**Product brief: folding baby highchair**

**Who and why**
- Families in small homes who need a feeding chair at the table daily and out of the way between meals.
- Mid-priced; cost matters, but not above safety.
- 30,000 a year.

**The child**
- 6 to 36 months, up to 15 kg.
- Held at shoulders, waist and crotch by straps at least 20 mm wide.
- Back moves through at least 40° from upright and takes 100 N rearward at shoulder-strap height.
- Lower legs supported from hanging to level; the foot support takes 150 N.

**At the table**
- Seat height adjusts over at least 160 mm, in steps of 40 mm or less.
- Tray holds a 220 mm plate and a cup, carries 3 kg, sets at two distances and comes off.
- Surfaces wipe clean; padding comes off without tools.
- Room under the seat for bibs and toys.

**Size and handling**
- At most 630 mm wide, tray fitted.
- Open, the feet span at most 850 mm front to back.
- Folded with the seat lowered: stands by itself, at most 500 mm deep and 1,200 mm high, tray stored on the chair.
- Mass at most 10 kg.
- One adult can move it across a kitchen without lifting all of it.
- Ships in a carton at most 900 mm long; parents finish it without tools.

**Safety and environment**
- Meets EN 14988, including stability.
- No hole within the child's reach that is 7 to 12 mm wide and over 10 mm deep.
- Indoor use, with food, spills and daily folding.

**Fits with**
- Nothing outside the product except the floor.

**Open**
- Construction, materials, processes and suppliers.

**Design reasoning**

## What the brief loads

The child is 150 N, and the chair itself adds about 100 N. Three cases size the structure:

- **Child far back, seat high.** The weight hangs almost under the top joint of the legs. Half of 250 N reaches the rear feet, 350 mm behind that joint: 125 × 0.35 = 44 N m, or 22 N m a side.
- **Child standing on the raised footrest.** 150 N acts 197 mm ahead of the footrest's hinge: 30 N m.
- **Push on the back.** 100 N at the middle shoulder slots acts 274 mm above the hip hinge: 27 N m.

## A frame that folds without changing the seat

| Frame | At the brief's limits | Verdict |
|---|---|---|
| Crossed legs, seat on their tops | With an 850 mm base at 520 mm seat height, raising the seat 160 mm shrinks the base to about 730 mm | Loses: least base when the child is highest |
| Fixed legs | Does not fold to 500 mm | Loses |
| A-frame, seat sliding on the front legs | Base stays the same at every height | Chosen |

The legs swing 36°, from 4° to 40° apart. Open, each leans about 20° and the feet span about 735 mm. The seat is set 20° off square to the front leg, so it is level when open and tips forward when folded.

The folded chair is about 1,050 mm high, too long for the carton. Each leg therefore splits 338 mm above the floor. The lower part carries a spigot, and a 6 mm snap button joins the two by hand.

The legs are flat oval steel tube, 35 × 25 × 1.2 mm. The flat at the rear takes the height holes. At one of the height holes the section modulus is about 635 mm³, so 22 N m gives 35 MPa, far below S235's yield.

## One joint, locked at both ends

A 10 mm post in each hood runs in an arc slot of the knuckle, 58 mm from the pivot, and ends the swing both ways. Weight spreads the legs, so the post takes 22,000 / 58 = 380 N, or 9.5 MPa on the 4 mm web. The post is PP: unaided by the steel screw in it, it would bend between the hood's walls with about 380 × 47 / 4 / 95 = 47 MPa, above PP's yield near 30 MPa. The screw's share must be worked out, and a steel post fitted if that falls short.

A ten-toothed gear stops the chair from folding. Its tooth pitch is 36°, the same as the swing, so the same teeth lock it open and folded. A single pin at the gear's 25 mm radius would take 880 N if it had to hold 22 N m; ten teeth share that at 88 N each. The button moves the gear 6 mm. It sits 5 mm deep in the knuckle, so it clears by 1 mm.

## Holding the seat at a height

A friction clamp would have to hold 70 N along each leg. At a friction of 0.2 on paint that needs 350 N of grip, and grease lowers it. A 6 mm steel pin in a hole cannot creep.

Seven holes at 32 mm pitch give 180 mm of vertical travel in 30 mm steps. The holes are 6.8 mm, too small for a finger. If one pin takes the whole child, 141 N acts 2.8 mm from its guide: 19 MPa.

The sliders' collars are 122 mm apart between centres. With the child on the raised footrest they react about 170 N each. A lever on each side draws its pin 7.4 mm, and the same lever lifts the seat. Riveted stops catch the sliders beyond the end holes.

## Seat, back and feet

Two 12 mm aluminium rods join the arms and pass through the pan's walls and keels. If all 150 N reached one rod through the keels, it would bend with 75 × 118 / 170 = 52 MPa, about a fifth of 6082-T6's yield, and sag about 1.2 mm, three times as far as steel.

The back locks with a 6 mm bar in five notches, 12° apart: 48° in all. The 27 N m puts about 215 N on each bar end. The highest pressure is about 11 MPa, at the hip holes.

The footrest has three positions, 42° apart. Two bolts bear on notches about 21 mm from the hinge: some 690 N a tooth, or 7 MPa on the notch and about 15 MPa on the fork's outer holes.

## Tray and storage

Channels under the tray run on the arms, and hooks enter a groove in each rail. Two notches 26 mm apart set the distance. With 3 kg at the middle of the front edge the hooks hold down about 70 N a side; near a front corner, about 135 N on that side. For storage the tray hangs on pegs on the rear legs.

The back pad hangs by a pocket and two press studs, the seat pad fits over the crotch post, and a cloth basket hangs below.

## Materials and processes at 30,000 a year

This volume pays for moulds, so the shaped parts carry their own guides, bosses and stops.

| Pieces | Material | Process and what it asks |
|---|---|---|
| Legs | S235 steel | Sawn, drilled, powder coated; room for the coat |
| Cross tubes | 6060 aluminium | Extruded, sawn, drilled, powder coated; room for the coat |
| Spigots | S235 steel | Sawn, drilled, zinc plated |
| Seat rods | 6082 aluminium | Sawn, dip painted, tapped; a thin coat, to enter the arms |
| Lock bar | C45 steel | Sawn, tapped, zinc plated |
| Height pins | C10C steel | Cold headed; head under twice the shank |
| Springs | Spring steel | Coiled from wire, zinc plated |
| Feet, hoods, arms | PP | Moulded in open halves; even walls, draft |
| Pan, backrest, footrest, bow, post, recline handle, liner, tray, its hangers and pegs | PP | Moulded; thin ribs, few slides |
| Knuckles, sliders, stops | PA6-GF30 | Moulded; these take concentrated loads |
| Lock gears, tray latches | Acetal | Moulded; they slide |
| Hub buttons | ABS | Moulded |
| Footrest bolts, levers | Zinc | Die-cast, painted |
| Pads, wheels | EPDM | Compression moulded; trapped in or on the feet |
| Padding | Foam, coated cloth | Moulded or die-cut foam; cloth formed or cut |
| Straps, basket | Webbing, mesh | Cut, folded, sewn |

Bought: screws, washers, rivets, axles, snap buttons, press studs, strap slides and anchors, buckle and basket hooks. The harness webbing is 25 mm.

## Order of assembly

1. Each side: slider on the front leg, then stops, pin, lever and spring; then the hub and rear leg.
2. Join the sides with the rear bow.
3. Build the seat with footrest, back, pads, rods and arms; fix it to the sliders.
4. Close the feet round the tubes, pads and wheels; click on the lower legs.
5. Thread the harness; hang the basket and tray.

For shipping, the lower legs come off again.

## Check against the brief

The model does not yet have one change called for below: its front pads and seat angle are not yet moved.

| Target | Verdict |
|---|---|
| 15 kg child | Not yet shown: the legs bend with only 35 MPa, but the hoods' stop posts must be worked out, as above; the leg's end in its socket is estimated at 117 MPa, half of S235's yield, to be tested |
| Three-way harness, straps 20 mm | Met: 25 mm |
| Back 40°; 100 N | Met: 48°, starting 13° behind vertical; about 11 MPa at the hip holes, or 13 MPa if pushed at the top slots, where PP yields near 30 MPa |
| Leg support hanging to level; 150 N | Met: 6° to 90°, with about 15 MPa at the fork, half of PP's yield; creep to be tested |
| Seat travel 160 mm, steps 40 mm | Met: 180 and 30 mm |
| Tray: plate, cup, 3 kg, two distances, removable | Met: flat floor about 255 mm deep, with about 130 mm beside the plate for the cup; stiffness to be tested |
| Wipe clean, padding off without tools | Met in layout; staining to be tested |
| Storage under seat | Met: basket |
| Width 630 mm | Met: 568 mm over the liner's clips |
| Feet 850 mm | Met: about 735 mm |
| Folded 500 × 1,200 mm, tray stored | Met: about 440 × 1,050 mm |
| Stands folded | To be tested; feet about 195 mm apart |
| Mass 10 kg | Not shown until weighed: with seat rods and cross tubes of steel the chair would be 10.67 kg; aluminium saves 165 cm³ × 5.15 g/cm³ = 0.85 kg, for 9.82 kg, at some cost in price and stiffness. That leaves 0.18 kg for errors and the moved front pads; if they use it up, foam must go. 9.3 kg remains the aim |
| Moves without full lifting | Met in layout: wheels on the rear feet |
| Carton 900 mm, no tools | Met: about 775 mm without lower legs, basket pushed up |
| EN 14988, finger holes | **Missed** on forward stability until the front pads move, as below; the rest to be tested |
| Indoor use, spills, daily folding | Open: wear of the lock gears and hubs, and rust inside the legs, to be tested |
| Cost | Not costed |

Open points and trade-offs:

- Foam in the wings, rim and bolsters costs mass.
- At the lowest seat level the tray, in its far notch, reaches about 230 mm ahead of the front feet, so forward stability needs an early test. The pads of the front feet must move ahead of the legs, into the 850 − 735 = 115 mm of span still free, with the seat's 20° reset to keep it level, and the chair must pass that test before release. At the present lean a pad 100 mm ahead must also sit 100 × tan 20° = 36 mm lower, which would tip the folded chair back: a foot that stands both ways has still to be worked out.
- The front pads are flat to the leg, so the open chair stands on their edges. When they move, they must also be shaped to lie flat on the floor with the chair open.
- If a parent lifts the seat with the child in it, the levers carry the load; they are estimated at up to 78 MPa, to be tested. Moist PA6-GF30 breaks near 110 MPa, too close with a child aboard, so the levers are zinc, which yields near 200 MPa. That adds 26.2 cm³ × 5.34 g/cm³ = 0.14 kg. They must pass a lift with the child's weight before release.

design.py (build123d, millimetres) builds the pieces and their assembly, and ends with product, the parts list, where each made piece names the folder of its shop programs. Its other words: bodies: what moves as one, the first standing still; joins: how the copies of a body hold; joints: a tree, each at 0 in the pose drawn; stops: copies that meet at the end of a range; followers: pushed along until they touch; springs: their two ends; order: each copy with the way it comes from, and how far; show: about six seconds of the product at work; slings: cloth or cord fast to two bodies; carries: the load of its use; yearly: how many are made in a year; spec: the ratings, loads, sizes and flows of such a product. Part 1 of 3:

FILE: design.py
from functools import cache
from math import atan2, copysign, cos, degrees, radians, sin

from build123d import *


# Mouldings
WALL, RIB, PLAY = 2.5, 1.8, 0.3
DRAFT, CORE_DRAFT = 1, 0.6
POST_D, PILOT_D, WELL_D, WELL_BORE, SCREW_HOLE = 7.8, 2.8, 11.4, 7.4, 3.8  # for 3.5 mm screws
BIG_PILOT, BIG_WELL_D, BIG_WELL_BORE, BIG_HOLE = 3.85, 15, 10.4, 5.2  # for 4.8 mm screws

# Frame of flat oval tube
TUBE_DEEP, TUBE_WIDE, TUBE_WALL, CROSS_WALL = 25, 35, 1.2, 1
SPIGOT_DEEP, SPIGOT_WIDE, SPIGOT_WALL, SPIGOT_HALF = 22, 32, 1, 55
LEG_Y, LEG_FOOT_Z, SEAM_Z, LEG_TOP_Z, REAR_DROP = 250, 92, 338, 865, 4.8
SNAP_UP, SNAP_PIN, SNAP_HOLE, PEG_DOWN, BLIND_HOLE, RIVET_HOLE, BOSS_HOLE = 24, 6, 6.5, 33, 5, 4.2, 12
CROSS_Z, CROSS_HALF = 57, 190

# Feet: x outward from the leg, y up
FOOT_HALF, FOOT_EDGE, FOOT_SOLE, FOOT_TOP, FOOT_END = 16, 13.5, 4, 176, -130
FOOT_SIDE = [(21, 200, 15), (28, -20, 15), (-72, -20, 15), (-112, 36, 25), (-160, 36, 15), (-160, 78, 15), (-21, 78, 65), (-21, 200, 15)]
FOOT_SCREWS = [(0, 152), (-89, CROSS_Z), (-23, 76), (7, 36)]
SOLE_WINDOWS, SOLE_WINDOW = (-54, -6), 28
WHEEL_D, WHEEL_WIDE, AXLE_D, AXLE_LONG, AXLE_Z = 26, 26, 5, 90, 11

# Hubs: x forward, y up, z outward
HUB_Z, HUB_OFFSET, HUB_HALF, HUB_EDGE, HUB_RIVET = 845, 68, 26, 18, -23
FOLDED, SWING = 4, 36
HOOD_SIDE = [(-89, -70, 20), (96, -70, 20), (96, 92, 88), (-26, 92, 72), (-60, 61, 8), (-89, 54, 30)]
HOOD_TRIM = [(-100, -38), (35, -38, 35), (135, 81), (135, 110), (-100, 110)]
KNUCKLE_HALF, KNUCKLE_SPOT = 21, 20.2
SOCKET_PLAY, KNUCKLE_CORE_END = 0.75, 56.5  # the play is at the mouth, and the draft closes it toward the top
KNUCKLE_SIDE = [(20, -39), (84, -39), (84, 24), (42, 24, 4), (37, -12, 30), (20, -33, 3)]
BUTTON_R, BUTTON_DEEP, BUTTON_TRAVEL = 30, 11, 6
TEETH, GEAR_ROOT, GEAR_TIP, GAP_TIP, TOOTH_WIDE, GEAR_LONG = 360 // SWING, 23, 27, 27.5, 7, 10.5
WEB_HALF, RING_HALF, SLEEVE_D, SLEEVE_END, PRONG_R, PRONG_D = 2, 7, 12, 16, 17, 7.2
STOP_R, STOP_ANGLE, STOP_D, STOP_END = 58, 85, 10, 11
HUB_SPRING_D, HUB_SPRING_WIRE, HUB_SPRING_LONG = 20, 1.4, HUB_HALF - 2 * WALL - WEB_HALF

# Sliders, arms and levers: x forward from the leg, y up from the height pin, z outward
SLIDER_Z, LEVELS, LEVEL_PITCH, LEVEL_HOLE = 533, 7, 32, 6.8  # under 7, so that no finger enters
LIFT = (LEVELS - 1) * LEVEL_PITCH
LIFT_RANGE = (-6, LIFT + 2)  # the stops lie past the end holes, so that the pins carry the seat
STOP_SIZE, STOP_SADDLE = (16, 22, 4), 1.2
SLIDER_LOW, SLIDER_TOP, SLIDER_WINDOW, SLIDER_BACK, EAR = -113, 42, (-83, 7), -38, 3
TAIL_SIDE = [(20, -9, 8), (20, 42, 8), (-36, 42, 25), (-68, 67, 16), (-92, 67, 12), (-92, 14, 12), (-56, -9, 30)]
TAIL_PLAN = [(30, -50), (30, 11), (-56, 11, 30), (-100, -14), (-100, -50)]
RODS, ROD_D, ROD_THREAD, EAR_SCREW = [(24, -23), (-30, -23)], 12, 5, (18, 73)
LEVER_PIVOT, LEVER_POST, LEVER_BARREL, LEVER_THICK, LEVER_TURN, HANDLE_Z = (-24, 31), 8, 14.4, 4, 14, -30
SPRING_D, SPRING_WIRE, SPRING_LONG, PIN_SPRING_D, PIN_SPRING_LONG = 7.5, 0.8, 26, 9, 22
PIN_D, PIN_SHANK, PIN_HEAD, PIN_HEAD_THICK, PIN_STUB, PIN_TRAVEL = 6, 23, 11, 2.5, 2.5, 7.4
PIN_GUIDES, PIN_Z, FINGER_WIDE, FINGER_THICK = [(-17.9, -14.5), (-25.3, -22)], -3.3, 4, 6
ARM_Y, ARM_HALF, ARM_EDGE, ARM_WELL = 194, 18, 7, 6.5  # the screw wells are under 10 deep, and trap no finger

# Seat: u forward and v up from the knee; it is level once the legs are open
KNEE, SEAT_TILT = (80, 500), 20
RAIL_TOP, RAIL_LOW, RAIL_TIP, GROOVE_V, GROOVE_BACK, GROOVE_WIDE, GROOVE_DEEP = 227, 179, 18, 197, -157, 6.5, 5
NOTCHES, NOTCH_WIDE = (-22, 4), 12.5
PAN_HALF, PAN_WALL, DECK, DECK_BACK, DECK_FRONT, TAIL_SLOT = 150, 4, 12, -208, 8, (-171, 143.3)
# The top edge stays a finger's width under the backrest's wing
PAN_SIDE = [(-10, 50, 8), (-85, 46, 60), (-191, 20, 4), (-197, 32, 8), (-221, 32, 11), (-228, -56, 14), (-165, -54, 60), (-100, -42, 30), (-45, -21, 40), (-14, -15)]
PAN_RIBS, PAN_RIB_DEEP, REAR_RIBS = (-20, -43, -73, -98, -128, -152), 16, [(-180, 10), (-205, 5)]
KEEL_Y, KEEL_SIDE = 35.5, [(-205, 12), (-205, 4.5), (-152, -6), (-119, -43, 12), (-98, -43, 20), (-50, -24, 30), (6, -4), (6, 12)]  # threaded on both rods
KNEE_R, KNEE_RING, KNEE_NOTCH, KNEE_STEP, KNEE_STEPS, PIVOT_D, PIVOT_HOLE = 26.5, 24.5, 18, 42, 3, 6, 6.3
KNEE_IN, KNEE_NOSE, KNEE_TOOTH, FORK_X, FORK_R, KNEE_GRIP, HIP_GRIP = 138.5, 26, 5, (132.6, 137.6), 8.5, 26, 10
KNEE_CORES = [(-6.5, -20), (-11.5, -14.5), (-15.5, -8.5), (-16.5, -2), (-15.5, 7), (-4.5, 7), (4, 7), (18.5, 7)]
POST_U, POST_LONG, POST_WIDE, POST_HIGH, POST_TAPER = -38, 56, 50, 175, 3
POST_FLANGE, FLANGE_THICK, POST_SCREWS = 33, 4.5, [(u, y) for u in (-26, 26) for y in (-26, 26)]
CROTCH_U = -112

# Backrest: x across, y up, z forward from the hip
HIP, BACK_LEAN, RECLINE_STEP, RECLINES = (-205, 21), 13, 12, 5
BAR, BAR_D, BAR_HALF, BAR_TRAVEL, BAR_HOLE = (-62, -14), 6, 159, 8, 3
BACK_HALF, BACK_COVE, BACK_LOW = 146.7, 35, 10
BACK_ARCH = [(0, 458, 150), (92, 440, 120), (146, 350, 150), (168, 220, 200), (168, -100)]
BACK_SIDE = [(-73, -28, 9), (-73, -3, 9), (-6, 13, 10), (BACK_LOW, 13, 6), (BACK_LOW + 4, 190, 15), (60, 176, 60), (185, 74, 120), (300, 46, 200), (470, 14), (470, -44), (-8, -44)]
STRAP_X, STRAP_HEIGHTS, WAIST_X, WAIST_Y, SLOT_LONG, SLOT_WIDE, COVER_SLOT = 57, (324, 274, 224), 88, 52, 30, 8, 6
BACK_RIBS, BACK_SPINES, BACK_RIB_DEEP = (16, 82, 130, 177, 249, 299, 349, 376), (22, 101), 28
PULL_Z, PULL_GUIDES, PULL_SPRING, PULL_TOP, PULL_FORK = -17, (40, 280), BACK_RIBS[3] - 1.1 - SPRING_LONG, 340, 110

# Press studs: a stud screws into the moulding, and its cap is set in the cloth
CAP_D, COVER_STUD_X, COVER_STUD = 15, 167.8, (34, 136)
CAP_LIFT, CAP_POST, STUD_LONG, STUD_PILOT, CALF_STUD = 4.3, 4, 9.5, 10.5, (80, -65)

# Rows of height, half width and depth of the rim
SKIN, BACK_FOAM, PAD_FOAM, SHOULDER_FOAM, COVER_LOW, ROLL = 1, 12, 10, 5, 8, 17
POCKET_LOW, POCKET_DEEP = 390, 4
COVER_ROWS = [(0, 172, 203), (45, 173, 198), (90, 173, 172), (140, 173, 133), (185, 172, 99), (230, 171, 77), (285, 167, 62),
              (345, 156, 48), (395, 134, 36), (430, 104, 27), (450, 72, 22), (461, 40, 16), (465, 20, 14)]
RIM_SEAM = [(0, 436), (48, 430), (86, 412), (114, 382), (130, 350)]
QUILTING, QUILT_R = [[(146, 339), (134, 328), (123, 317), (104, 287), (82, 245)], [(138, 196), (134, 181), (126, 160), (107, 124), (96, 90)]], 3
WING_SEAM, SEAT_SEAM, FLAP_SEAM = [(160, 186), (161, 160), (161, 130), (161, 90), (161, 50), (161, 25), (161, 10)], -60, -4
FLAP_SIDE = [(138, 22, 12), (138, -102, 32)]
SHOULDER_PAD, SEAT_PLAN = [(22, -144, 16), (39, 0, 28)], [(-210, 139, 12), (14, 147, 12)]
BOLSTER, BOLSTER_HIGH = (-112, 12.6, 122, 148.5), 36

# Footrest: x across, y up, z forward from the knee
REST_LEAN, REST_HALF, REST_THICK, REST_TOP, REST_EDGE = 6, 158, 14, -27.5, 7
REST_SIDE = [(REST_HALF, 0, 10), (REST_HALF, -85, 200), (134, -212, 26)]
BOARD_Y, BOARD_HALF, BOARD_PLAN = -197, 12.5, [(125, -30, 12), (120, 66, 42), (0, 78, 500)]
BOLT_X, BOLT_WIDE, BOLT_IN, BOLT_OUT, BOLT_LOW, BOLT_TRAVEL = 147.5, 18, -9, 6, -75, 7
SCOOP_WIDE, SCOOP, SCOOP_DEEP = 15, (-52, -35), 5

# Rear bow: x forward, z up, from the top of its front
BOW_AT, BOW_TILT, BOW_BACK, BOW_WIDE, BOW_HIGH, BOW_CORNER = (-92, 64), 20, -112, 20, 48, 45
BOW_SCREWS, BOW_STUD, BOW_EAR = [(8, -22), (0, -40)], (-60, -22), 3.4

# Tray: x across, y forward, z up. In either notch its ears pass the hubs by more than a finger's width
TRAY_HALF, TRAY_DEEP, TRAY_EDGE, TRAY_EAR, WELL_DEEP, LINER = 282, 42, 8, 16, 20, 2
TRAY_PLAN = [(166, 90, 55), (166, TRAY_EAR, 14), (TRAY_HALF, TRAY_EAR, 75), (TRAY_HALF, 385, 120), (0, 430, 700)]
WELL_PLAN = [(155, 112, 20), (155, 228, 30), (254, 228, 25), (254, 362, 95), (0, 402, 600)]
TRAY_HOOKS, HOOK_LONG, CLIP_Y, CLIP_LONG = (42, 84), 32, 170, 55
LATCH_Y, LATCH_POSTS, LATCH_TRAVEL, LATCH_SEAT, TAB_Z = 110, [(15, -22), (15, 22)], 6, 6.5, 14
HANGER_Y, HANGER_POSTS, PEG_NECK, PEG_STEP, PEG_LONG, PEG_GAP, TRAY_LIFT = 192, [(0, -26), (0, 26)], 13, 4, 11.5, 21, 32
LATCH_SIZE, LATCH_TAB, LATCH_SKID, LATCH_GRIP = (34, 14, 54), (3.6, 25, -29, 29), 48, 14
HANGER_HALF, HANGER_END, HANGER_BRIDGE, PEG_FLANGE = 20, 32, 4, 14

# Harness and basket
WEBBING, WEBBING_THICK, WEBBING_BEND, TAPE = 25, 1.2, 2, 15
BUCKLE_Z, BUCKLE_THICK, SHOULDER_ANGLE, SHOULDER_LONG, SHOULDER_Z = 47, 4, 8, 248, 18.5
SLIDE_BAR, SLIDE_PITCH, ADJUSTER, STITCHED = 3.5, 9, 22, 38
BASKET_AT, BASKET_TILT, BASKET_HALF, BASKET_BAND, BASKET_DEEP, MESH = (-60, 445), 5, 160, 50, 205, 0.8
BASKET_FRONT, BASKET_BACK, BASKET_FLOOR = 88, -120, (36, -135)
SEAM_ALLOWANCE, BASKET_HOOK_Y, BASKET_HOOK_DROP = 10, 105, 13


def turned(point, angle, origin=(0, 0)):
    """A point of a frame that stands at origin, turned by angle."""
    c, s = cos(radians(angle)), sin(radians(angle))
    return origin[0] + point[0] * c - point[1] * s, origin[1] + point[0] * s + point[1] * c


def on_arm(u, v):
    return turned((u, v), -SEAT_TILT, (KNEE[0], KNEE[1] - SLIDER_Z))


def on_seat(x, y):
    return turned((x - KNEE[0], y + SLIDER_Z - KNEE[1]), SEAT_TILT)


def outline(corners, inset=0):
    """A face through corners (x, y) or (x, y, radius), set in all round by inset."""
    points = [Vector(c[:2]) for c in corners]
    ways = [(b - a).normalized() for a, b in zip(points, points[1:] + points[:1])]
    hand = copysign(1, sum(a.cross(b).Z for a, b in zip(points, points[1:] + points[:1])))
    rounds = []
    for k, corner in enumerate(corners):
        before, after = ways[k - 1], ways[k]
        points[k] += Vector(0, 0, hand).cross(before + after) * inset / (1 + before.dot(after))
        if corner[2:]:
            rounds.append((points[k], corner[2] - inset * copysign(1, hand * before.cross(after).Z)))
    with BuildSketch() as face:
        Polygon(*points, align=None)
        for point, radius in rounds:
            fillet(face.vertices().sort_by_distance(point)[0], radius)
    return face.face()


def mirrored(corners):
    return corners + [(-c[0], *c[1:]) for c in reversed(corners) if c[0]]


def rectangle(x0, x1, y0, y1, *radius):
    return outline([(x0, y0, *radius), (x1, y0, *radius), (x1, y1, *radius), (x0, y1, *radius)])


def slot(a, b, wide):
    a, b = Vector(a), Vector(b)
    with BuildSketch() as face:
        SlotCenterPoint((a + b) / 2, b, wide)
    return face.face()


def pad(face, z0, z1, edge=0, lean=DRAFT):
    """The face drawn from z0 to z1, narrowing by the draft, with its far edge rounded."""
    with BuildPart() as body:
        extrude(face, abs(z1 - z0), dir=(0, 0, 1))
        if lean:
            draft(body.faces() - body.faces().filter_by(Plane.XY), Plane.XY, lean)
        if edge:
            fillet(body.edges().group_by(Axis.Z)[-1], edge)
        if z1 < z0:
            mirror(about=Plane.XY, mode=Mode.REPLACE)
    return Pos(0, 0, z0) * body.part


def prism(face, plane, start, end):
    return plane.location * pad(face, start, end, lean=0)


def pin(at, d, z0, z1, lean=CORE_DRAFT):
    """A boss or a cored hole, d across at z0 and narrowing toward z1."""
    high, way = abs(z1 - z0), Plane((*at, z0), z_dir=(0, 0, z1 - z0))
    return Solid.make_cone(d / 2, d / 2 - high * sin(radians(lean)), high, way) if lean else Solid.make_cylinder(d / 2, high, way)


def rib(a, b, z0, z1, thick=RIB):
    """A rib that runs along x or y."""
    (x0, x1), (y0, y1) = map(sorted, zip(a, b))
    return pad(rectangle(x0 - thick / 2, x1 + thick / 2, y0 - thick / 2, y1 + thick / 2), z0, z1, lean=CORE_DRAFT)


def oval(half_x, half_y, radius):
    """A flat oval whose flats lean by the draft."""
    lean = half_y * sin(radians(DRAFT))
    return outline(mirrored([(half_x - lean, -half_y, radius), (half_x, 0), (half_x - lean, half_y, radius)]))


def left(piece):
    with BuildPart() as other:
        mirror(piece, Plane.YZ)
    return other.part


def screw_bosses(points, top, end, wells):
    """Bosses and their holes: wells for the heads, or posts for the threads."""
    if wells:
        holes = [pin(p, WELL_BORE + 0.4, top + 1, end + WALL) for p in points] + [pin(p, SCREW_HOLE, end, end + WALL, 0) for p in points]
    else:
        holes = [pin(p, PILOT_D, end, top - WALL) for p in points]
    return [pin(p, WELL_D if wells else POST_D, top - 1, end) for p in points], holes


ALONG_Y = Plane((0, 0, 0), x_dir=(1, 0, 0), z_dir=(0, 1, 0))  # faces drawn in x and -z, extruded along y

# Tubes. Holes are (height, diameter, side): a side of 0 goes through both flats, "y" through both noses.
FRONT_LEG_HOLES = [(SNAP_UP, SNAP_HOLE, -1), (HUB_Z + HUB_RIVET - SEAM_Z, RIVET_HOLE, "y"),
                   *[(SLIDER_Z - SEAM_Z + (LEVEL_HOLE - PIN_D) / 2 + k * LEVEL_PITCH, LEVEL_HOLE, -1) for k in range(LEVELS)]]
STOP_HEIGHTS = (SLIDER_Z + SLIDER_LOW + LIFT_RANGE[0] - STOP_SIZE[0] / 2, SLIDER_Z + SLIDER_TOP + LIFT_RANGE[1] - 0.5 + STOP_SIZE[0] / 2)
FRONT_LEG_HOLES += [(z - SEAM_Z, BLIND_HOLE, -1) for z in STOP_HEIGHTS]
TUBES = {
    "Front leg": (TUBE_DEEP, TUBE_WIDE, TUBE_WALL, LEG_TOP_Z - SEAM_Z, FRONT_LEG_HOLES),
    "Rear leg": (TUBE_DEEP, TUBE_WIDE, TUBE_WALL, LEG_TOP_Z - SEAM_Z + REAR_DROP,
                 [(SNAP_UP, SNAP_HOLE, -1), (HUB_Z + HUB_RIVET - SEAM_Z + REAR_DROP, RIVET_HOLE, "y")]),
    "Lower leg": (TUBE_DEEP, TUBE_WIDE, TUBE_WALL, SEAM_Z - LEG_FOOT_Z,
                  [(FOOT_SCREWS[0][1] - LEG_FOOT_Z, BOSS_HOLE, 0), (SEAM_Z - PEG_DOWN - LEG_FOOT_Z, BLIND_HOLE, 1)]),
    "Cross tube": (TUBE_DEEP, TUBE_WIDE, CROSS_WALL, 2 * CROSS_HALF,
                   [(CROSS_HALF + side * (LEG_Y + FOOT_SCREWS[1][0]), BOSS_HOLE, 0) for side in (-1, 1)]),
    "Leg spigot": (SPIGOT_DEEP, SPIGOT_WIDE, SPIGOT_WALL, 2 * SPIGOT_HALF,
                   [(SPIGOT_HALF + SNAP_UP, SNAP_HOLE, -1), (SPIGOT_HALF - PEG_DOWN, BLIND_HOLE, 0)]),
}


def make_tube(name):
    deep, wide, wall, long, holes = TUBES[name]
    with BuildPart() as tube:
        with BuildSketch():
            SlotOverall(wide, deep, rotation=90)
            SlotOverall(wide - 2 * wall, deep - 2 * wall, rotation=90, mode=Mode.SUBTRACT)
        extrude(amount=long)
        for z, d, side in holes:
            with Locations(Location((0, 0, z), (90, 0, 0)) if side == "y" else Location((side * wide / 2, 0, z), (0, 90, 0))):
                Cylinder(d / 2, wide + 1, mode=Mode.SUBTRACT)
    return tube.part


def stop_saddle():
    half, axis = (TUBE_WIDE - TUBE_DEEP) / 2, -TUBE_DEEP / 2
    return prism(slot((-half, axis), (half, axis), TUBE_DEEP), Plane.YZ, -50, 50)


def make_height_stop():
    """A square shoulder for the slider's collar to land on; it is hollowed to the leg, so that it cannot turn."""
    long, wide, thick = STOP_SIZE
    with BuildPart() as stop:
        add(pad(rectangle(-long / 2, long / 2, -wide / 2, wide / 2, 2), -STOP_SADDLE, thick, 0.5))
        add(stop_saddle(), mode=Mode.SUBTRACT)
        Hole(BLIND_HOLE / 2)
    return stop.part


@cache
def foot_body(inset=0):
    with BuildPart() as body:
        add(pad(outline(FOOT_SIDE, inset), 0, FOOT_HALF - inset, FOOT_EDGE - inset))
        add(pad(rectangle(FOOT_END + inset, 50, FOOT_SOLE + inset, FOOT_TOP - inset), 0, 20), mode=Mode.INTERSECT)
        sole = body.faces().sort_by(Axis.Y)[0]
        fillet([e for e in sole.edges() if e.center().Z > 1], 3.5 - inset)
    return body.part

def make_foot(cover):
    """Half of an elbow foot; the cover takes the screw heads."""
    bosses, holes = screw_bosses(FOOT_SCREWS, FOOT_HALF, 0, cover)
    bearings = [x + side * (SOLE_WINDOW / 2 + 4.5) for x in SOLE_WINDOWS for side in (-1, 1)]
    axle_mid = sum(SOLE_WINDOWS) / 2
    with BuildPart() as inside:
        add([rib((-40, y), (40, y), FOOT_HALF, 0) for y in (LEG_FOOT_Z - RIB / 2, LEG_FOOT_Z + 12)])
        add(rib((CROSS_HALF - LEG_Y - 10, 30), (CROSS_HALF - LEG_Y - 10, 100), FOOT_HALF, 0))
        add([rib((x, 0), (x, 22), FOOT_HALF, 0, WALL) for x in bearings])
        add(foot_body(WALL / 2), mode=Mode.INTERSECT)
    with BuildPart() as foot:
        add(foot_body())
        add(foot_body(WALL), mode=Mode.SUBTRACT)
        add(inside.part)
        with BuildSketch(Plane.XZ.offset(-LEG_FOOT_Z)):
            SlotOverall(TUBE_WIDE + 0.2, TUBE_DEEP + 0.2)
        extrude(amount=-FOOT_TOP, mode=Mode.SUBTRACT)
        with BuildSketch(Plane.YZ.offset(CROSS_HALF - LEG_Y)):
            with Locations((CROSS_Z, 0)):
                SlotOverall(TUBE_WIDE + 0.2, TUBE_DEEP + 0.2)
        extrude(amount=FOOT_END, mode=Mode.SUBTRACT)
        add(bosses)
        add(holes, mode=Mode.SUBTRACT)
        add([pad(rectangle(x - SOLE_WINDOW / 2, x + SOLE_WINDOW / 2, 0, AXLE_Z), 0, FOOT_HALF - WALL - 0.1) for x in SOLE_WINDOWS], mode=Mode.SUBTRACT)
        with Locations((axle_mid, AXLE_Z)):
            Cylinder(AXLE_D / 2 + 0.15, AXLE_LONG + 1, rotation=(0, 90, 0), mode=Mode.SUBTRACT)
        if not cover:
            add(pad(slot((-76, 25), (-14, 25), 10), FOOT_HALF, FOOT_HALF - 0.7, lean=20), mode=Mode.SUBTRACT)
    return foot.part


def make_floor_pad():
    neck, lip = SOLE_WINDOW / 2 - 0.3, SOLE_WINDOW / 2 + 2.5
    top = FOOT_SOLE + WALL + 0.2
    half = [(lip, 0, 1.5), (lip, FOOT_SOLE), (neck, FOOT_SOLE), (neck, top), (lip, top), (lip, top + 2.5, 1), (neck - 3, top + 2.5, 1), (neck - 3, FOOT_SOLE, 1)]
    with BuildPart() as floor_pad:
        extrude(outline(mirrored(half)), 11.5, both=True)
    return floor_pad.part

def make_wheel():
    half = WHEEL_WIDE / 2
    with BuildPart() as wheel:
        Cylinder(WHEEL_D / 2, WHEEL_WIDE)
        chamfer(wheel.edges().filter_by(GeomType.CIRCLE), 1.5)
        with BuildSketch(Plane.XZ):
            add([outline([(5.5, side * half), (9, side * half), (8.5, side * 2), (6, side * 2)]) for side in (-1, 1)])
        revolve(axis=Axis.Z, mode=Mode.SUBTRACT)
        Hole(AXLE_D / 2 - 0.15)
    return wheel.part


@cache
def gear_face(grown=0, tip=GAP_TIP):
    with BuildSketch() as face:
        Circle(GEAR_ROOT + grown)
        with PolarLocations(tip + grown, TEETH):
            Rectangle(TOOTH_WIDE, TOOTH_WIDE + 2 * grown, align=(Align.MAX, Align.CENTER))
    return face.face()


@cache
def hood_body(inset=0):
    with BuildPart() as body:
        add(pad(outline(HOOD_SIDE, inset), 0, HUB_HALF - inset, HUB_EDGE - inset))
        if not inset:
            add(pad(outline(HOOD_TRIM), 0, HUB_HALF + 2), mode=Mode.INTERSECT)
    return body.part


STOP_AT, PRONGS = turned((STOP_R, 0), STOP_ANGLE), [(0, -PRONG_R), (0, PRONG_R)]
CUP_FLOOR, HOOD_WELLS = RING_HALF + PLAY + WALL, [((0, 0), SLEEVE_END), (STOP_AT, STOP_END)]


@cache
def hood_shell():
    """What both halves of a hood share: the shell and the socket of the rear leg."""
    top = LEG_TOP_Z - HUB_Z
    with BuildPart() as inside:
        add(pad(rectangle(-110, -12, -50, -34.8), HUB_HALF, 0))
        add([rib((-100, y), (-37, y), HUB_HALF, 0, WALL) for y in (-29, -4, 6, top - 4)])
        add(pin((-HUB_OFFSET, HUB_RIVET), 11, HUB_HALF, 14))
        add(hood_body(WALL / 2), mode=Mode.INTERSECT)
    with BuildPart() as shell:
        add(hood_body(WALL))
        add(inside.part, mode=Mode.SUBTRACT)
    with BuildPart() as hood:
        add(hood_body())
        add(shell.part, mode=Mode.SUBTRACT)
        add(Pos(-HUB_OFFSET, 0) * prism(oval(TUBE_DEEP / 2 + 0.2, TUBE_WIDE / 2 + 0.03, 12.3), ALONG_Y, -50, top), mode=Mode.SUBTRACT)
        add(pin((-HUB_OFFSET, HUB_RIVET), RIVET_HOLE + 0.2, TUBE_WIDE / 2 - 0.5, HUB_HALF), mode=Mode.SUBTRACT)
    return hood.part


def make_outer_hood():
    with BuildPart() as hood:
        add(hood_shell())
        add(pin((0, 0), 2 * (BUTTON_R + 3), HUB_HALF - 1, CUP_FLOOR - WALL))
        add(pin((0, 0), 2 * (BUTTON_R + 7), HUB_HALF, HUB_HALF + 1, 45))
        add(pin((0, 0), 2 * (BUTTON_R + 0.5), HUB_HALF + 1, CUP_FLOOR), mode=Mode.SUBTRACT)
        add([pin((0, 0), SLEEVE_D, CUP_FLOOR - WALL, -SLEEVE_END), pin(STOP_AT, STOP_D + 0.5, HUB_HALF - 1, -STOP_END)])
        add([pin((0, 0), BIG_PILOT, -SLEEVE_END, CUP_FLOOR), pin(STOP_AT, BIG_PILOT, -STOP_END, HUB_HALF - WALL)], mode=Mode.SUBTRACT)
        add([pin(p, PRONG_D + 2 * PLAY, CUP_FLOOR, 0, 0) for p in PRONGS], mode=Mode.SUBTRACT)
    return hood.part


def make_inner_hood():
    with BuildPart() as hood:
        add(hood_shell())
        add(pad(gear_face(WALL + PLAY), HUB_HALF - 1, RING_HALF + PLAY, lean=CORE_DRAFT))
        add(pad(gear_face(PLAY), RING_HALF + PLAY, HUB_HALF - WALL, lean=CORE_DRAFT), mode=Mode.SUBTRACT)
        for p, end in HOOD_WELLS:
            add(pin(p, BIG_WELL_D, HUB_HALF - 1, end))
            add([pin(p, BIG_WELL_BORE, HUB_HALF, end + WALL), pin(p, BIG_HOLE, end, end + WALL, 0)], mode=Mode.SUBTRACT)
    return hood.part


def make_knuckle():
    """Socket of a front leg, with a toothed ring on each side so that it fits either hub."""
    with BuildPart() as half:
        add(pad(outline(KNUCKLE_SIDE), 0, KNUCKLE_HALF))
        fillet(half.edges().group_by(Axis.Z)[-1].sort_by(Axis.X)[-1], 15.5)
        with BuildSketch():
            Circle(GEAR_TIP + 1)
            add(outline([(0, 0), (22, -32), (50, -20), (70, 22), (56, 56, 50), (28, 72, 40), (-4, 68, 8)]))
        extrude(amount=WEB_HALF)
        add(Rot(0, 0, -FOLDED) * pad(gear_face(WALL + PLAY), 0, RING_HALF, lean=CORE_DRAFT))
        add(Rot(0, 0, -FOLDED) * pad(gear_face(PLAY), RING_HALF, WEB_HALF, lean=CORE_DRAFT), mode=Mode.SUBTRACT)
        with BuildSketch():
            Circle(SLEEVE_D / 2 + 0.1)
            for radius, angle, wide in ((STOP_R, STOP_ANGLE, STOP_D + 0.15), (PRONG_R, 90, PRONG_D + 1), (PRONG_R, 270, PRONG_D + 1)):
                SlotArc(Edge.make_circle(radius, start_angle=angle - FOLDED - SWING, end_angle=angle - FOLDED), wide)
        extrude(amount=WEB_HALF, mode=Mode.SUBTRACT)
        add([pin((HUB_OFFSET, HUB_RIVET), 8, KNUCKLE_HALF, KNUCKLE_SPOT, 0), pin((HUB_OFFSET, HUB_RIVET), RIVET_HOLE, 10, KNUCKLE_HALF, 0)], mode=Mode.SUBTRACT)
    with BuildPart() as knuckle:
        add(half.part)
        mirror(about=Plane.XY)
        add(knuckle_hollow(), mode=Mode.SUBTRACT)
    return knuckle.part


def knuckle_hollow():
    """The socket is closed all round, so that the end of the leg bears on its whole back; a rib between two cores backs it."""
    top, mouth, half = LEG_TOP_Z - HUB_Z + 1, KNUCKLE_SIDE[0][1], TUBE_WIDE / 2 + SOCKET_PLAY
    noses, bore = [(HUB_OFFSET, side * (TUBE_WIDE - TUBE_DEEP) / 2) for side in (-1, 1)], TUBE_DEEP + 2 * SOCKET_PLAY
    with BuildPart() as hollow:
        add(ALONG_Y.location * pad(rectangle(10, KNUCKLE_CORE_END, -half, half), mouth, top, lean=CORE_DRAFT))
        add(prism(outline([(22.6, mouth), (90, mouth), (90, top), (44.3, top), (39.4, -13, 32), (22.9, -34)]), Plane.XY, -half, half), mode=Mode.INTERSECT)
        add([ALONG_Y.location * pad(face, top, mouth, lean=CORE_DRAFT) for face in (rectangle(10, HUB_OFFSET, -1.5, 1.5), slot(*noses, bore + 2 * WALL))], mode=Mode.SUBTRACT)
        add(ALONG_Y.location * pad(slot(*noses, bore), mouth, top, lean=CORE_DRAFT))
    return hollow.part


def make_lock_gear():
    with BuildPart() as gear:
        add(pad(gear_face(0, GEAR_TIP), 0, GEAR_LONG, lean=CORE_DRAFT))
        add(pad(gear_face(-2, GEAR_TIP), 0, GEAR_LONG - WALL, lean=CORE_DRAFT), mode=Mode.SUBTRACT)
        Hole(SLEEVE_D / 2 + 0.1)
        with Locations(*PRONGS):
            Hole(SCREW_HOLE / 2)
    return gear.part


BUTTON_Z = CUP_FLOOR + BUTTON_TRAVEL


def make_hub_button():
    end = -BUTTON_Z - WEB_HALF
    with BuildPart() as button:
        with BuildSketch(Plane.XZ):
            with BuildLine():
                for inset in (0, 2):
                    Line((BUTTON_R - inset, 0), (BUTTON_R - inset - 0.2, BUTTON_DEEP - inset))
                    TangentArc((0, BUTTON_DEEP + 2 - inset), (BUTTON_R - inset - 0.2, BUTTON_DEEP - inset), tangent=(1, 0))
                Line((BUTTON_R, 0), (BUTTON_R - 2, 0))
                Line((0, BUTTON_DEEP), (0, BUTTON_DEEP + 2))
            make_face()
            fillet([v for v in vertices() if v.X > BUTTON_R - 1 and v.Y > 1], 1.5)
        revolve(axis=Axis.Z)
        add([pin(p, PRONG_D, BUTTON_DEEP + 0.5, end) for p in PRONGS])
        add([pin(p, PILOT_D, end, BUTTON_DEEP - 2) for p in PRONGS], mode=Mode.SUBTRACT)
    return button.part


@cache
def tail_body(inset=0):
    with BuildPart() as body:
        add(pad(outline(TAIL_SIDE, inset), SLIDER_BACK, 15))
        add(prism(outline(TAIL_PLAN, inset), Plane.XZ, -100, 100), mode=Mode.INTERSECT)
        rim = [e for e in body.edges() if e.bounding_box().min.Z > SLIDER_BACK + 1 and e.length < 60 and not (e.geom_type == GeomType.LINE and abs((e % 0).Y) > 0.999)]
        fillet(rim, 5.5 - inset)
        add(pad(rectangle(-120, -13.4 - 2.2 * (inset > 0), -40, 90), SLIDER_BACK, 15), mode=Mode.INTERSECT)
    return body.part


def slider_bores():
    """The bores of the two collars, widening toward the ends."""
    with BuildSketch() as bore:
        SlotOverall(TUBE_WIDE + 1.3, TUBE_DEEP + 1.3, rotation=90)
    return [ALONG_Y.location * pad(bore.face(), end, mid, lean=CORE_DRAFT) for end, mid in zip((SLIDER_LOW, SLIDER_TOP + 1), SLIDER_WINDOW)]


SLIDER_STEP = [(-48, 0), (-37, SLIDER_BACK)]
BOW_POSTS = [turned(p, BOW_TILT, BOW_AT) for p in BOW_SCREWS]
PIN_X = PIN_GUIDES[1][0] - FINGER_WIDE
PIN_SEAT = PIN_X - PIN_HEAD_THICK - PIN_SPRING_LONG


def make_slider():
    low, high = SLIDER_WINDOW
    sleeve = prism(oval(16.3, 21, 15.5), ALONG_Y, SLIDER_LOW, SLIDER_TOP + 1)
    with BuildPart() as gussets:
        add([rib((at, SLIDER_TOP), (at, 90), SLIDER_BACK + 1, -22, 3.2) for at in (-4, 9)])
        add(prism(outline([(40, SLIDER_BACK), (40, -22), (46, -22), (92, SLIDER_BACK + 1)]), Plane.YZ, -20, 20), mode=Mode.INTERSECT)
    with BuildPart() as housing:
        add(pad(rectangle(-16.3 + SLIDER_BACK * sin(radians(DRAFT)), 16.3 - SLIDER_BACK * sin(radians(DRAFT)), -60, SLIDER_TOP), SLIDER_BACK, 0))
        add(prism(outline([*SLIDER_STEP, (-70, SLIDER_BACK), (-70, 0)]), Plane.YZ, -20, 20), mode=Mode.SUBTRACT)
        add(tail_body())
        add(pad(outline([(14, -36), (37, -36, 12.5), (37, -10, 12.5), (14, -4)]), SLIDER_BACK, SLIDER_BACK + EAR))
        add(pad(outline([(-14, -8), (-43, -6), (-43, -36, 12), (-14, -36)]), SLIDER_BACK, SLIDER_BACK + EAR))
        add(pad(outline([(-22, 40.5), (16, 40.5), (29, 73, 8), (-22, 128, 5)]), SLIDER_BACK, SLIDER_BACK + EAR))
        add(gussets.part)
        add([tail_body(WALL), *slider_pockets()], mode=Mode.SUBTRACT)
    with BuildPart() as inside:
        add([pad(rectangle(*ends, -12, 7.5), 15, -7, lean=CORE_DRAFT) for ends in (*PIN_GUIDES, (PIN_SEAT - 2.2, PIN_SEAT + 0.15))])
        add(rib((PIN_SEAT, 6.7), (PIN_SEAT + 17.4, 6.7), 15, -7))  # guides the spring, and stops the lever
        add([pin(p, 9.8, 15, SLIDER_BACK) for p in BOW_POSTS])
        add(pin(LEVER_PIVOT, LEVER_POST + 0.5, 15, SLIDER_BACK))
        add(tail_body(WALL / 2), mode=Mode.INTERSECT)
    with BuildPart() as slider:
        add(sleeve)
        add(pad(rectangle(-30, 30, -150, SLIDER_TOP), SLIDER_BACK, 30), mode=Mode.INTERSECT)
        add(prism(outline([(low - 1, 25), (low, -1, 9), (high, -1, 9), (high + 1, 25)]), Plane.YZ, -20, 20), mode=Mode.SUBTRACT)
        add([housing.part, inside.part])
        add([*slider_bores(), slider_window(), pin_bore()], mode=Mode.SUBTRACT)
        add([pin(p, BIG_PILOT, SLIDER_BACK, -5) for p in BOW_POSTS] + [pin(LEVER_PIVOT, 4.5, SLIDER_BACK, 7.5)], mode=Mode.SUBTRACT)
        add([pin(p, ROD_THREAD + PLAY, SLIDER_BACK, SLIDER_BACK + EAR, 0) for p in RODS], mode=Mode.SUBTRACT)
        add(pin(EAR_SCREW, SCREW_HOLE, SLIDER_BACK, SLIDER_BACK + EAR, 0), mode=Mode.SUBTRACT)
    return slider.part


def slider_window():
    return prism(oval(13.2, 18.2, 12.6), ALONG_Y, *SLIDER_WINDOW)


def pin_bore():
    """Through both guides of the height pin; its core comes in through the tail and the spring's seat."""
    return Plane.YZ.location * pin((0, 0), PIN_D + PLAY, -100, -TUBE_DEEP / 2, 0)


def slider_pockets():
    """Behind the leg, and where the lever's handle comes out."""
    return [pad(rectangle(-13.6, 14.3, SLIDER_STEP[0][0], SLIDER_TOP - WALL), SLIDER_BACK, -13),
            pad(outline([(-19.5, 30), (-19.5, 75), (-62, 75), (-62, 52), (-44, 30)]), SLIDER_BACK, HANDLE_Z + LEVER_THICK / 2 + 0.6)]


def pin_profile():
    """From the stub that centres the spring, over the head, to the chamfered tip."""
    r, back = PIN_D / 2, -PIN_HEAD_THICK
    return [(0, back - PIN_STUB), (r, back - PIN_STUB), (r, back), (PIN_HEAD / 2, back), (PIN_HEAD / 2, 0), (r, 0), (r, PIN_SHANK - 1), (r - 0.6, PIN_SHANK), (0, PIN_SHANK)]


def make_height_pin():
    """Stands square in a hole of the leg, so that neither weight nor a lift on the seat draws it out."""
    return turned_part(pin_profile())


# The finger lies between the pin's head and its rear guide, which is its rest
FINGER_X, FINGER_END = PIN_X - LEVER_PIVOT[0], -LEVER_PIVOT[1] - 1.2
FINGER_SIDE = [(-6.5, 0), (FINGER_X, -24), (FINGER_X, FINGER_END, 1.2), (FINGER_X + FINGER_WIDE, FINGER_END, 1.2), (FINGER_X + FINGER_WIDE, -23), (7, 0)]
HANDLE_SIDE = [(5, 3), (-30, 46, 25), (-74, 63, 4), (-78, 53, 4), (-38, 37, 20), (-6, 0)]
FINGER_Z, HANDLE_LOW = PIN_Z - FINGER_THICK, HANDLE_Z - LEVER_THICK / 2
HANDLE_RIB_HIGH, HANDLE_RIB_END = 5, -46


def make_height_lever():
    """A finger and a handle on one barrel, each half of which is widest where the mould parts."""
    low, high = SLIDER_BACK + PLAY, 6
    with BuildSketch() as ribs:  # the carer lifts the seat by the handles, so each is a channel
        add(outline(HANDLE_SIDE))
        add(outline(HANDLE_SIDE, WALL), mode=Mode.SUBTRACT)
        split(bisect_by=Plane.YZ.offset(HANDLE_RIB_END))
    with BuildPart() as lever:
        for z, keep in ((FINGER_Z, Keep.TOP), (HANDLE_LOW, Keep.BOTTOM)):
            with BuildPart():
                add([pin((0, 0), LEVER_BARREL, z, end) for end in (low, high)])
                split(bisect_by=Plane.XZ, keep=keep)
        add(pad(outline(FINGER_SIDE), FINGER_Z, PIN_Z))
        add([pad(outline(HANDLE_SIDE), HANDLE_LOW, HANDLE_LOW + LEVER_THICK), pad(slot((-50, 48.6), (-72, 57.2), 4.2), HANDLE_LOW, HANDLE_Z - 24)])
        add(pad(ribs.face(), HANDLE_LOW, HANDLE_LOW - HANDLE_RIB_HIGH))
        add(pin((0, 0), LEVER_POST + 0.8, high, low), mode=Mode.SUBTRACT)
    return lever.part


ARM_SIDE = [(-52, -36, 14), (50, -36, 18), (50, 4, 16), (29, 14, 10), (*on_arm(-119.5, RAIL_LOW), 18), (*on_arm(2, RAIL_LOW), 12),
            (*on_arm(RAIL_TIP, 194), 12), (*on_arm(RAIL_TIP, RAIL_TOP), 15), (*on_arm(-156, RAIL_TOP), 50), (-52, 226, 20)]
ARM_SCREWS = [on_arm(-89, 212), on_arm(-9, 212), (-25, 165), (-12, 20)]
ROD_BOSS = ARM_Y - PAN_HALF - PAN_WALL - 0.2
RAIL = Pos(KNEE[0], KNEE[1] - SLIDER_Z) * Rot(0, 0, -SEAT_TILT)


@cache
def arm_body(outer, inset=0):
    recesses = [(GROOVE_BACK, RAIL_TIP + 9, GROOVE_V - GROOVE_WIDE / 2, GROOVE_V + GROOVE_WIDE / 2)]
    if outer:
        recesses += [(u - NOTCH_WIDE / 2, u + NOTCH_WIDE / 2, GROOVE_V + 6, RAIL_TOP + 9) for u in NOTCHES]
    with BuildPart() as body:
        add(pad(outline(ARM_SIDE, inset), 0, ARM_HALF - inset, ARM_EDGE - inset))
        for u0, u1, v0, v1 in recesses:
            face = rectangle(u0 - inset, u1 + inset, v0 - inset, v1 + inset, 1.5 + inset)
            add(RAIL * pad(face, ARM_HALF + 1, ARM_HALF - GROOVE_DEEP - inset), mode=Mode.SUBTRACT)
    return body.part


def make_arm(outer):
    """Half of an armrest with its tray rail; the outer half has the notches, the inner one the screw heads."""
    bosses, holes = screw_bosses(ARM_SCREWS, ARM_HALF, -ARM_WELL if outer else ARM_WELL, not outer)
    with BuildPart() as inside:
        add(bosses + [pin(p, ROD_D + 5.5, ARM_HALF, 0) for p in RODS])
        add([rib((-60, y), (60, y), ARM_HALF, 2) for y in (45, 100, 140)])
        if outer:
            add(pin(EAR_SCREW, POST_D, ARM_HALF, 2))
        add(arm_body(outer, WALL / 2) + pad(outline(ARM_SIDE), 0, -ARM_HALF), mode=Mode.INTERSECT)
    with BuildPart() as arm:
        add(arm_body(outer))
        add(arm_body(outer, WALL), mode=Mode.SUBTRACT)
        add(inside.part)
        if outer:
            holes += [pin(EAR_SCREW, PILOT_D, 0, ARM_HALF)] + [pin(p, ROD_D + 0.5, 0, ARM_HALF - WALL) for p in RODS] + [pin(p, ROD_THREAD + PLAY, 0, ARM_HALF, 0) for p in RODS]
        else:
            add([pin(p, ROD_D + 6, ARM_HALF - 1, ROD_BOSS) for p in RODS])
            holes += [pin(p, ROD_D + 1, 0, ROD_BOSS) for p in RODS]
        add(holes, mode=Mode.SUBTRACT)
    return arm.part


ROD_HALF, ROD_TAP, ROD_PILOT, ROD_DRILLED = ARM_Y + ARM_HALF - WALL, 13, 4.2, 16


def make_seat_rod():
    with BuildPart() as rod:
        Cylinder(ROD_D / 2, 2 * ROD_HALF)
        with Locations((0, 0, -ROD_HALF), (0, 0, ROD_HALF)):
            Cylinder(ROD_THREAD / 2, 2 * ROD_TAP, mode=Mode.SUBTRACT)
            Cylinder(ROD_PILOT / 2, 2 * ROD_DRILLED, mode=Mode.SUBTRACT)
    return rod.part


BOW_Y = ARM_Y + ARM_HALF


@cache
def bow_body(inset=0):
    inner, front = BOW_Y - BOW_WIDE, -8
    half = [(BOW_BACK + BOW_WIDE, inner, BOW_CORNER - BOW_WIDE), (front, inner, 8), (front, BOW_Y, 8), (BOW_BACK, BOW_Y, BOW_CORNER)]
    return pad(outline(half + [(x, -y, r) for x, y, r in reversed(half)], inset), -BOW_HIGH, -inset, 6.5 - inset)


def bow_pilot():
    return Plane.XZ.location * pin(BOW_STUD, PILOT_D, -BOW_Y, 7.2 - BOW_Y, 0)

def make_bow():
    with BuildPart() as bow:
        add(bow_body())
        add(bow_body(WALL), mode=Mode.SUBTRACT)
        add(pad(rectangle(-11, 22, BOW_Y - BOW_EAR, BOW_Y + 1), -BOW_HIGH, -12))
        add(prism(rectangle(-20, 30, -BOW_HIGH, 0), Plane.XZ, -BOW_Y, -BOW_Y - 2), mode=Mode.SUBTRACT)
        add([Plane.XZ.location * pin(p, BIG_HOLE, -BOW_Y, 4 - BOW_Y, 0) for p in BOW_SCREWS], mode=Mode.SUBTRACT)
        add(pad(rectangle(BOW_STUD[0] - 3.5, BOW_STUD[0] + 3.5, BOW_Y - 7.2, BOW_Y), 0, BOW_STUD[1] - 4) & bow_body(WALL / 2))
        add(Plane.XZ.location * pin(BOW_STUD, CAP_D - 1, 1 - BOW_Y, -BOW_Y))
        add(bow_pilot(), mode=Mode.SUBTRACT)
        split(bisect_by=Plane.XZ, keep=Keep.BOTTOM)
        mirror(about=Plane.XZ)
    return bow.part


def bar_at(step, lift=0):
    """The recline bar on the seat's side wall."""
    return turned((BAR[1], BAR[0] + lift), BACK_LEAN + step * RECLINE_STEP, HIP)


def pan_between(half=PAN_HALF):
    """The room between the side walls of the pan, which lean out above and below the deck."""
    lean = sin(radians(CORE_DRAFT))
    return prism(outline(mirrored([(half + 120 * lean, DECK - 120), (half, DECK), (half + 120 * lean, DECK + 120)])), Plane.YZ, -300, 100)


def rod_holes(side):
    """Through a side wall and the keel on that side."""
    return [ALONG_Y.location * pin((u, -v), ROD_D + PLAY, side * (PAN_HALF + 10), side * (KEEL_Y - 3), 0) for u, v in (on_seat(*p) for p in RODS)]


def knee_cores(side):
    """Blind holes that keep the knee's walls even, and leave the roots of its teeth whole."""
    cores = [(turned((0, -10.5), REST_LEAN + (k - 2.5) * KNEE_STEP), 5.5) for k in range(6)] + [(p, 4.5) for p in KNEE_CORES]
    cores += [(turned((0, -20.5), REST_LEAN + (k + 0.5) * KNEE_STEP), 3.5) for k in range(KNEE_STEPS - 1)]
    return [ALONG_Y.location * pin((u, -v), d, side * (PAN_HALF + PAN_WALL + 1), side * (KNEE_IN + WALL)) for (u, v), d in cores]

def make_seat_pan():
    sweep_angle, notch = (KNEE_STEPS - 1) * KNEE_STEP, KNEE_TOOTH / 2 + 0.2
    with BuildSketch() as side:
        Circle(KNEE_R)
        split(bisect_by=Plane.XZ.offset(-DECK))
        add(outline(PAN_SIDE))
        add(outline([(0, 0), *[turned((0, -40), REST_LEAN + a) for a in (0, sweep_angle / 2, sweep_angle)]]), mode=Mode.SUBTRACT)
        Circle(KNEE_RING)
        add(rectangle(KNEE_NOSE, 30, -30, 30), mode=Mode.SUBTRACT)
        add([Rot(0, 0, REST_LEAN + k * KNEE_STEP) * rectangle(-notch, notch, -30, -KNEE_NOTCH) for k in range(KNEE_STEPS)], mode=Mode.SUBTRACT)
        SlotArc(Edge.make_three_point_arc(*[bar_at(k, BAR_TRAVEL) for k in (0.04, 2, RECLINES - 1.04)]), BAR_D + 1.4, mode=Mode.SUBTRACT)
        add([slot(bar_at(k), bar_at(k, BAR_TRAVEL), BAR_D + 0.3) for k in range(RECLINES)], mode=Mode.SUBTRACT)
        with Locations((0, 0), HIP):
            Circle(PIVOT_HOLE / 2, mode=Mode.SUBTRACT)
    under, edge, front, (slot_u, slot_y) = DECK - WALL, PAN_HALF + 1, DECK_FRONT - 1.5, TAIL_SLOT
    with BuildPart() as knee:
        with BuildSketch(Plane.XZ.offset(KNEE_IN)):
            Circle(KNEE_R)
            for face in (side.face(), outline([(PAN_RIBS[0], DECK), (PAN_RIBS[0] + 0.8, -30), (30, -30), (30, DECK)])):
                add(face, mode=Mode.INTERSECT)
        extrude(amount=PAN_HALF + PAN_WALL - KNEE_IN)
        add(pan_between(KNEE_IN), mode=Mode.SUBTRACT)
    with BuildPart() as wall:
        extrude(Plane.XZ.offset(PAN_HALF) * side.face(), PAN_WALL)
        add(pan_between(), mode=Mode.SUBTRACT)
        add(knee.part)
        with BuildSketch(Plane.XZ.offset(PAN_HALF + PAN_WALL)):  # the notches are thicker
            SlotArc(Edge.make_three_point_arc(*[bar_at(k) for k in (0, 2, RECLINES - 1)]), 20)
            add(side.face(), mode=Mode.INTERSECT)
        extrude(amount=WALL)
    with BuildPart() as keels:
        add([rib((DECK_BACK, y), (10, y), under + 0.5, -45, 3.4) for y in (-KEEL_Y, KEEL_Y)])
        add(prism(outline(KEEL_SIDE), Plane.XZ, -50, 50), mode=Mode.INTERSECT)
    with BuildPart() as deck:
        add([pad(rectangle(u, DECK_FRONT, -y, y), DECK, under) for u, y in ((DECK_BACK, slot_y), (slot_u, edge))])
        add([rib((u, 2 - slot_y), (u, slot_y - 2), under + 0.5, under - deep, 2) for u, deep in REAR_RIBS])
        add([rib((u, -edge), (u, edge), under + 0.5, under - PAN_RIB_DEEP, 2) for u in PAN_RIBS])
        add(pad(rectangle(POST_U - 30, POST_U + 30, -KEEL_Y, KEEL_Y), -20, under, lean=0), mode=Mode.SUBTRACT)
        add([rib((REAR_RIBS[1][0], y), (PAN_RIBS[0], y), under + 0.5, under - 12, 2) for y in (-125, -80, 80, 125)])
        add([rib((front, -125), (front, 125), under + 0.5, 0, 2), rib((POST_U + 35, -KEEL_Y), (POST_U + 35, KEEL_Y), under + 0.5, -5, 2), keels.part])
        add(pan_between(), mode=Mode.INTERSECT)
    with BuildPart() as pan:
        add(wall.part)
        mirror(about=Plane.XZ)
        add(deck.part)
        add([*rod_holes(-1), *rod_holes(1), *knee_cores(-1), *knee_cores(1)], mode=Mode.SUBTRACT)
        add(Pos(POST_U, 0) * pad(post_face(-PLAY), under, DECK, lean=0), mode=Mode.SUBTRACT)
        add([pin((POST_U + u, y), POST_D, DECK, DECK + 7) for u, y in POST_SCREWS])
        add([pin((POST_U + u, y), PILOT_D, under, DECK + 7, 0) for u, y in POST_SCREWS], mode=Mode.SUBTRACT)
        add(Pos(CROTCH_U, 0) * pad(strap_slot(SLOT_WIDE), under, DECK, lean=0), mode=Mode.SUBTRACT)
    return pan.part


def strap_slot(wide, grown=0):
    """Lies across a strap that runs along x."""
    reach = (SLOT_LONG - wide) / 2
    return slot((0, -reach), (0, reach), wide + 2 * grown)


def post_face(inset=0):
    return rectangle(inset - POST_LONG / 2, POST_LONG / 2 - inset, inset - POST_WIDE / 2, POST_WIDE / 2 - inset, 22 - inset)


def make_crotch_post():
    with BuildPart() as post:
        add(pad(rectangle(-POST_FLANGE, POST_FLANGE, -POST_FLANGE, POST_FLANGE, 7), -FLANGE_THICK, 0))
        add(pad(post_face(), 0, POST_HIGH, 11, POST_TAPER))
        add(pad(post_face(WALL - 0.2), -FLANGE_THICK, POST_HIGH - WALL, 11 - WALL, POST_TAPER), mode=Mode.SUBTRACT)
        with Locations(*POST_SCREWS):
            Hole(SCREW_HOLE / 2)
    return post.part


def back_trough(grown=0):
    lean, high = sin(radians(DRAFT)), 240
    half = [(BACK_HALF + grown, -grown, BACK_COVE + grown), (BACK_HALF + grown + high * lean, high)]
    return prism(outline(mirrored(half)), Plane.XZ, 100, -500)


SHOULDER_SLOTS = [Pos(side * STRAP_X, y) * Rot(0, 0, -90 - side * SHOULDER_ANGLE) for y in STRAP_HEIGHTS for side in (-1, 1)]
BACK_SLOTS, SHOULDERS = SHOULDER_SLOTS + [Pos(side * WAIST_X, WAIST_Y) for side in (1, -1)], SHOULDER_SLOTS[:2]


def backrest_cut():
    """The opening between the two tails."""
    return pad(rectangle(1.9 - BACK_HALF, BACK_HALF - 1.9, -120, BACK_LOW + 0.4), -30, 40, lean=CORE_DRAFT)


def back_side_holes():
    with BuildSketch() as holes:
        Circle(PIVOT_HOLE / 2)
        add(slot(BAR, (BAR[0] + BAR_TRAVEL, BAR[1]), BAR_D + 0.2))
    return holes.sketch


def wing_boss():
    """Carries a press stud out to the cover; it stands on the wing with four ribs."""
    y, z = COVER_STUD
    with BuildPart() as boss:
        add(pin(COVER_STUD, POST_D + 0.4, BACK_HALF + 3, COVER_STUD_X))
        add([rib((y - a, z - b), (y + a, z + b), BACK_HALF + 3, COVER_STUD_X) for a, b in ((8, 0), (0, 8))])
        add(pin(COVER_STUD, PILOT_D, COVER_STUD_X, BACK_HALF + 5), mode=Mode.SUBTRACT)
    return Plane.YZ.location * boss.part
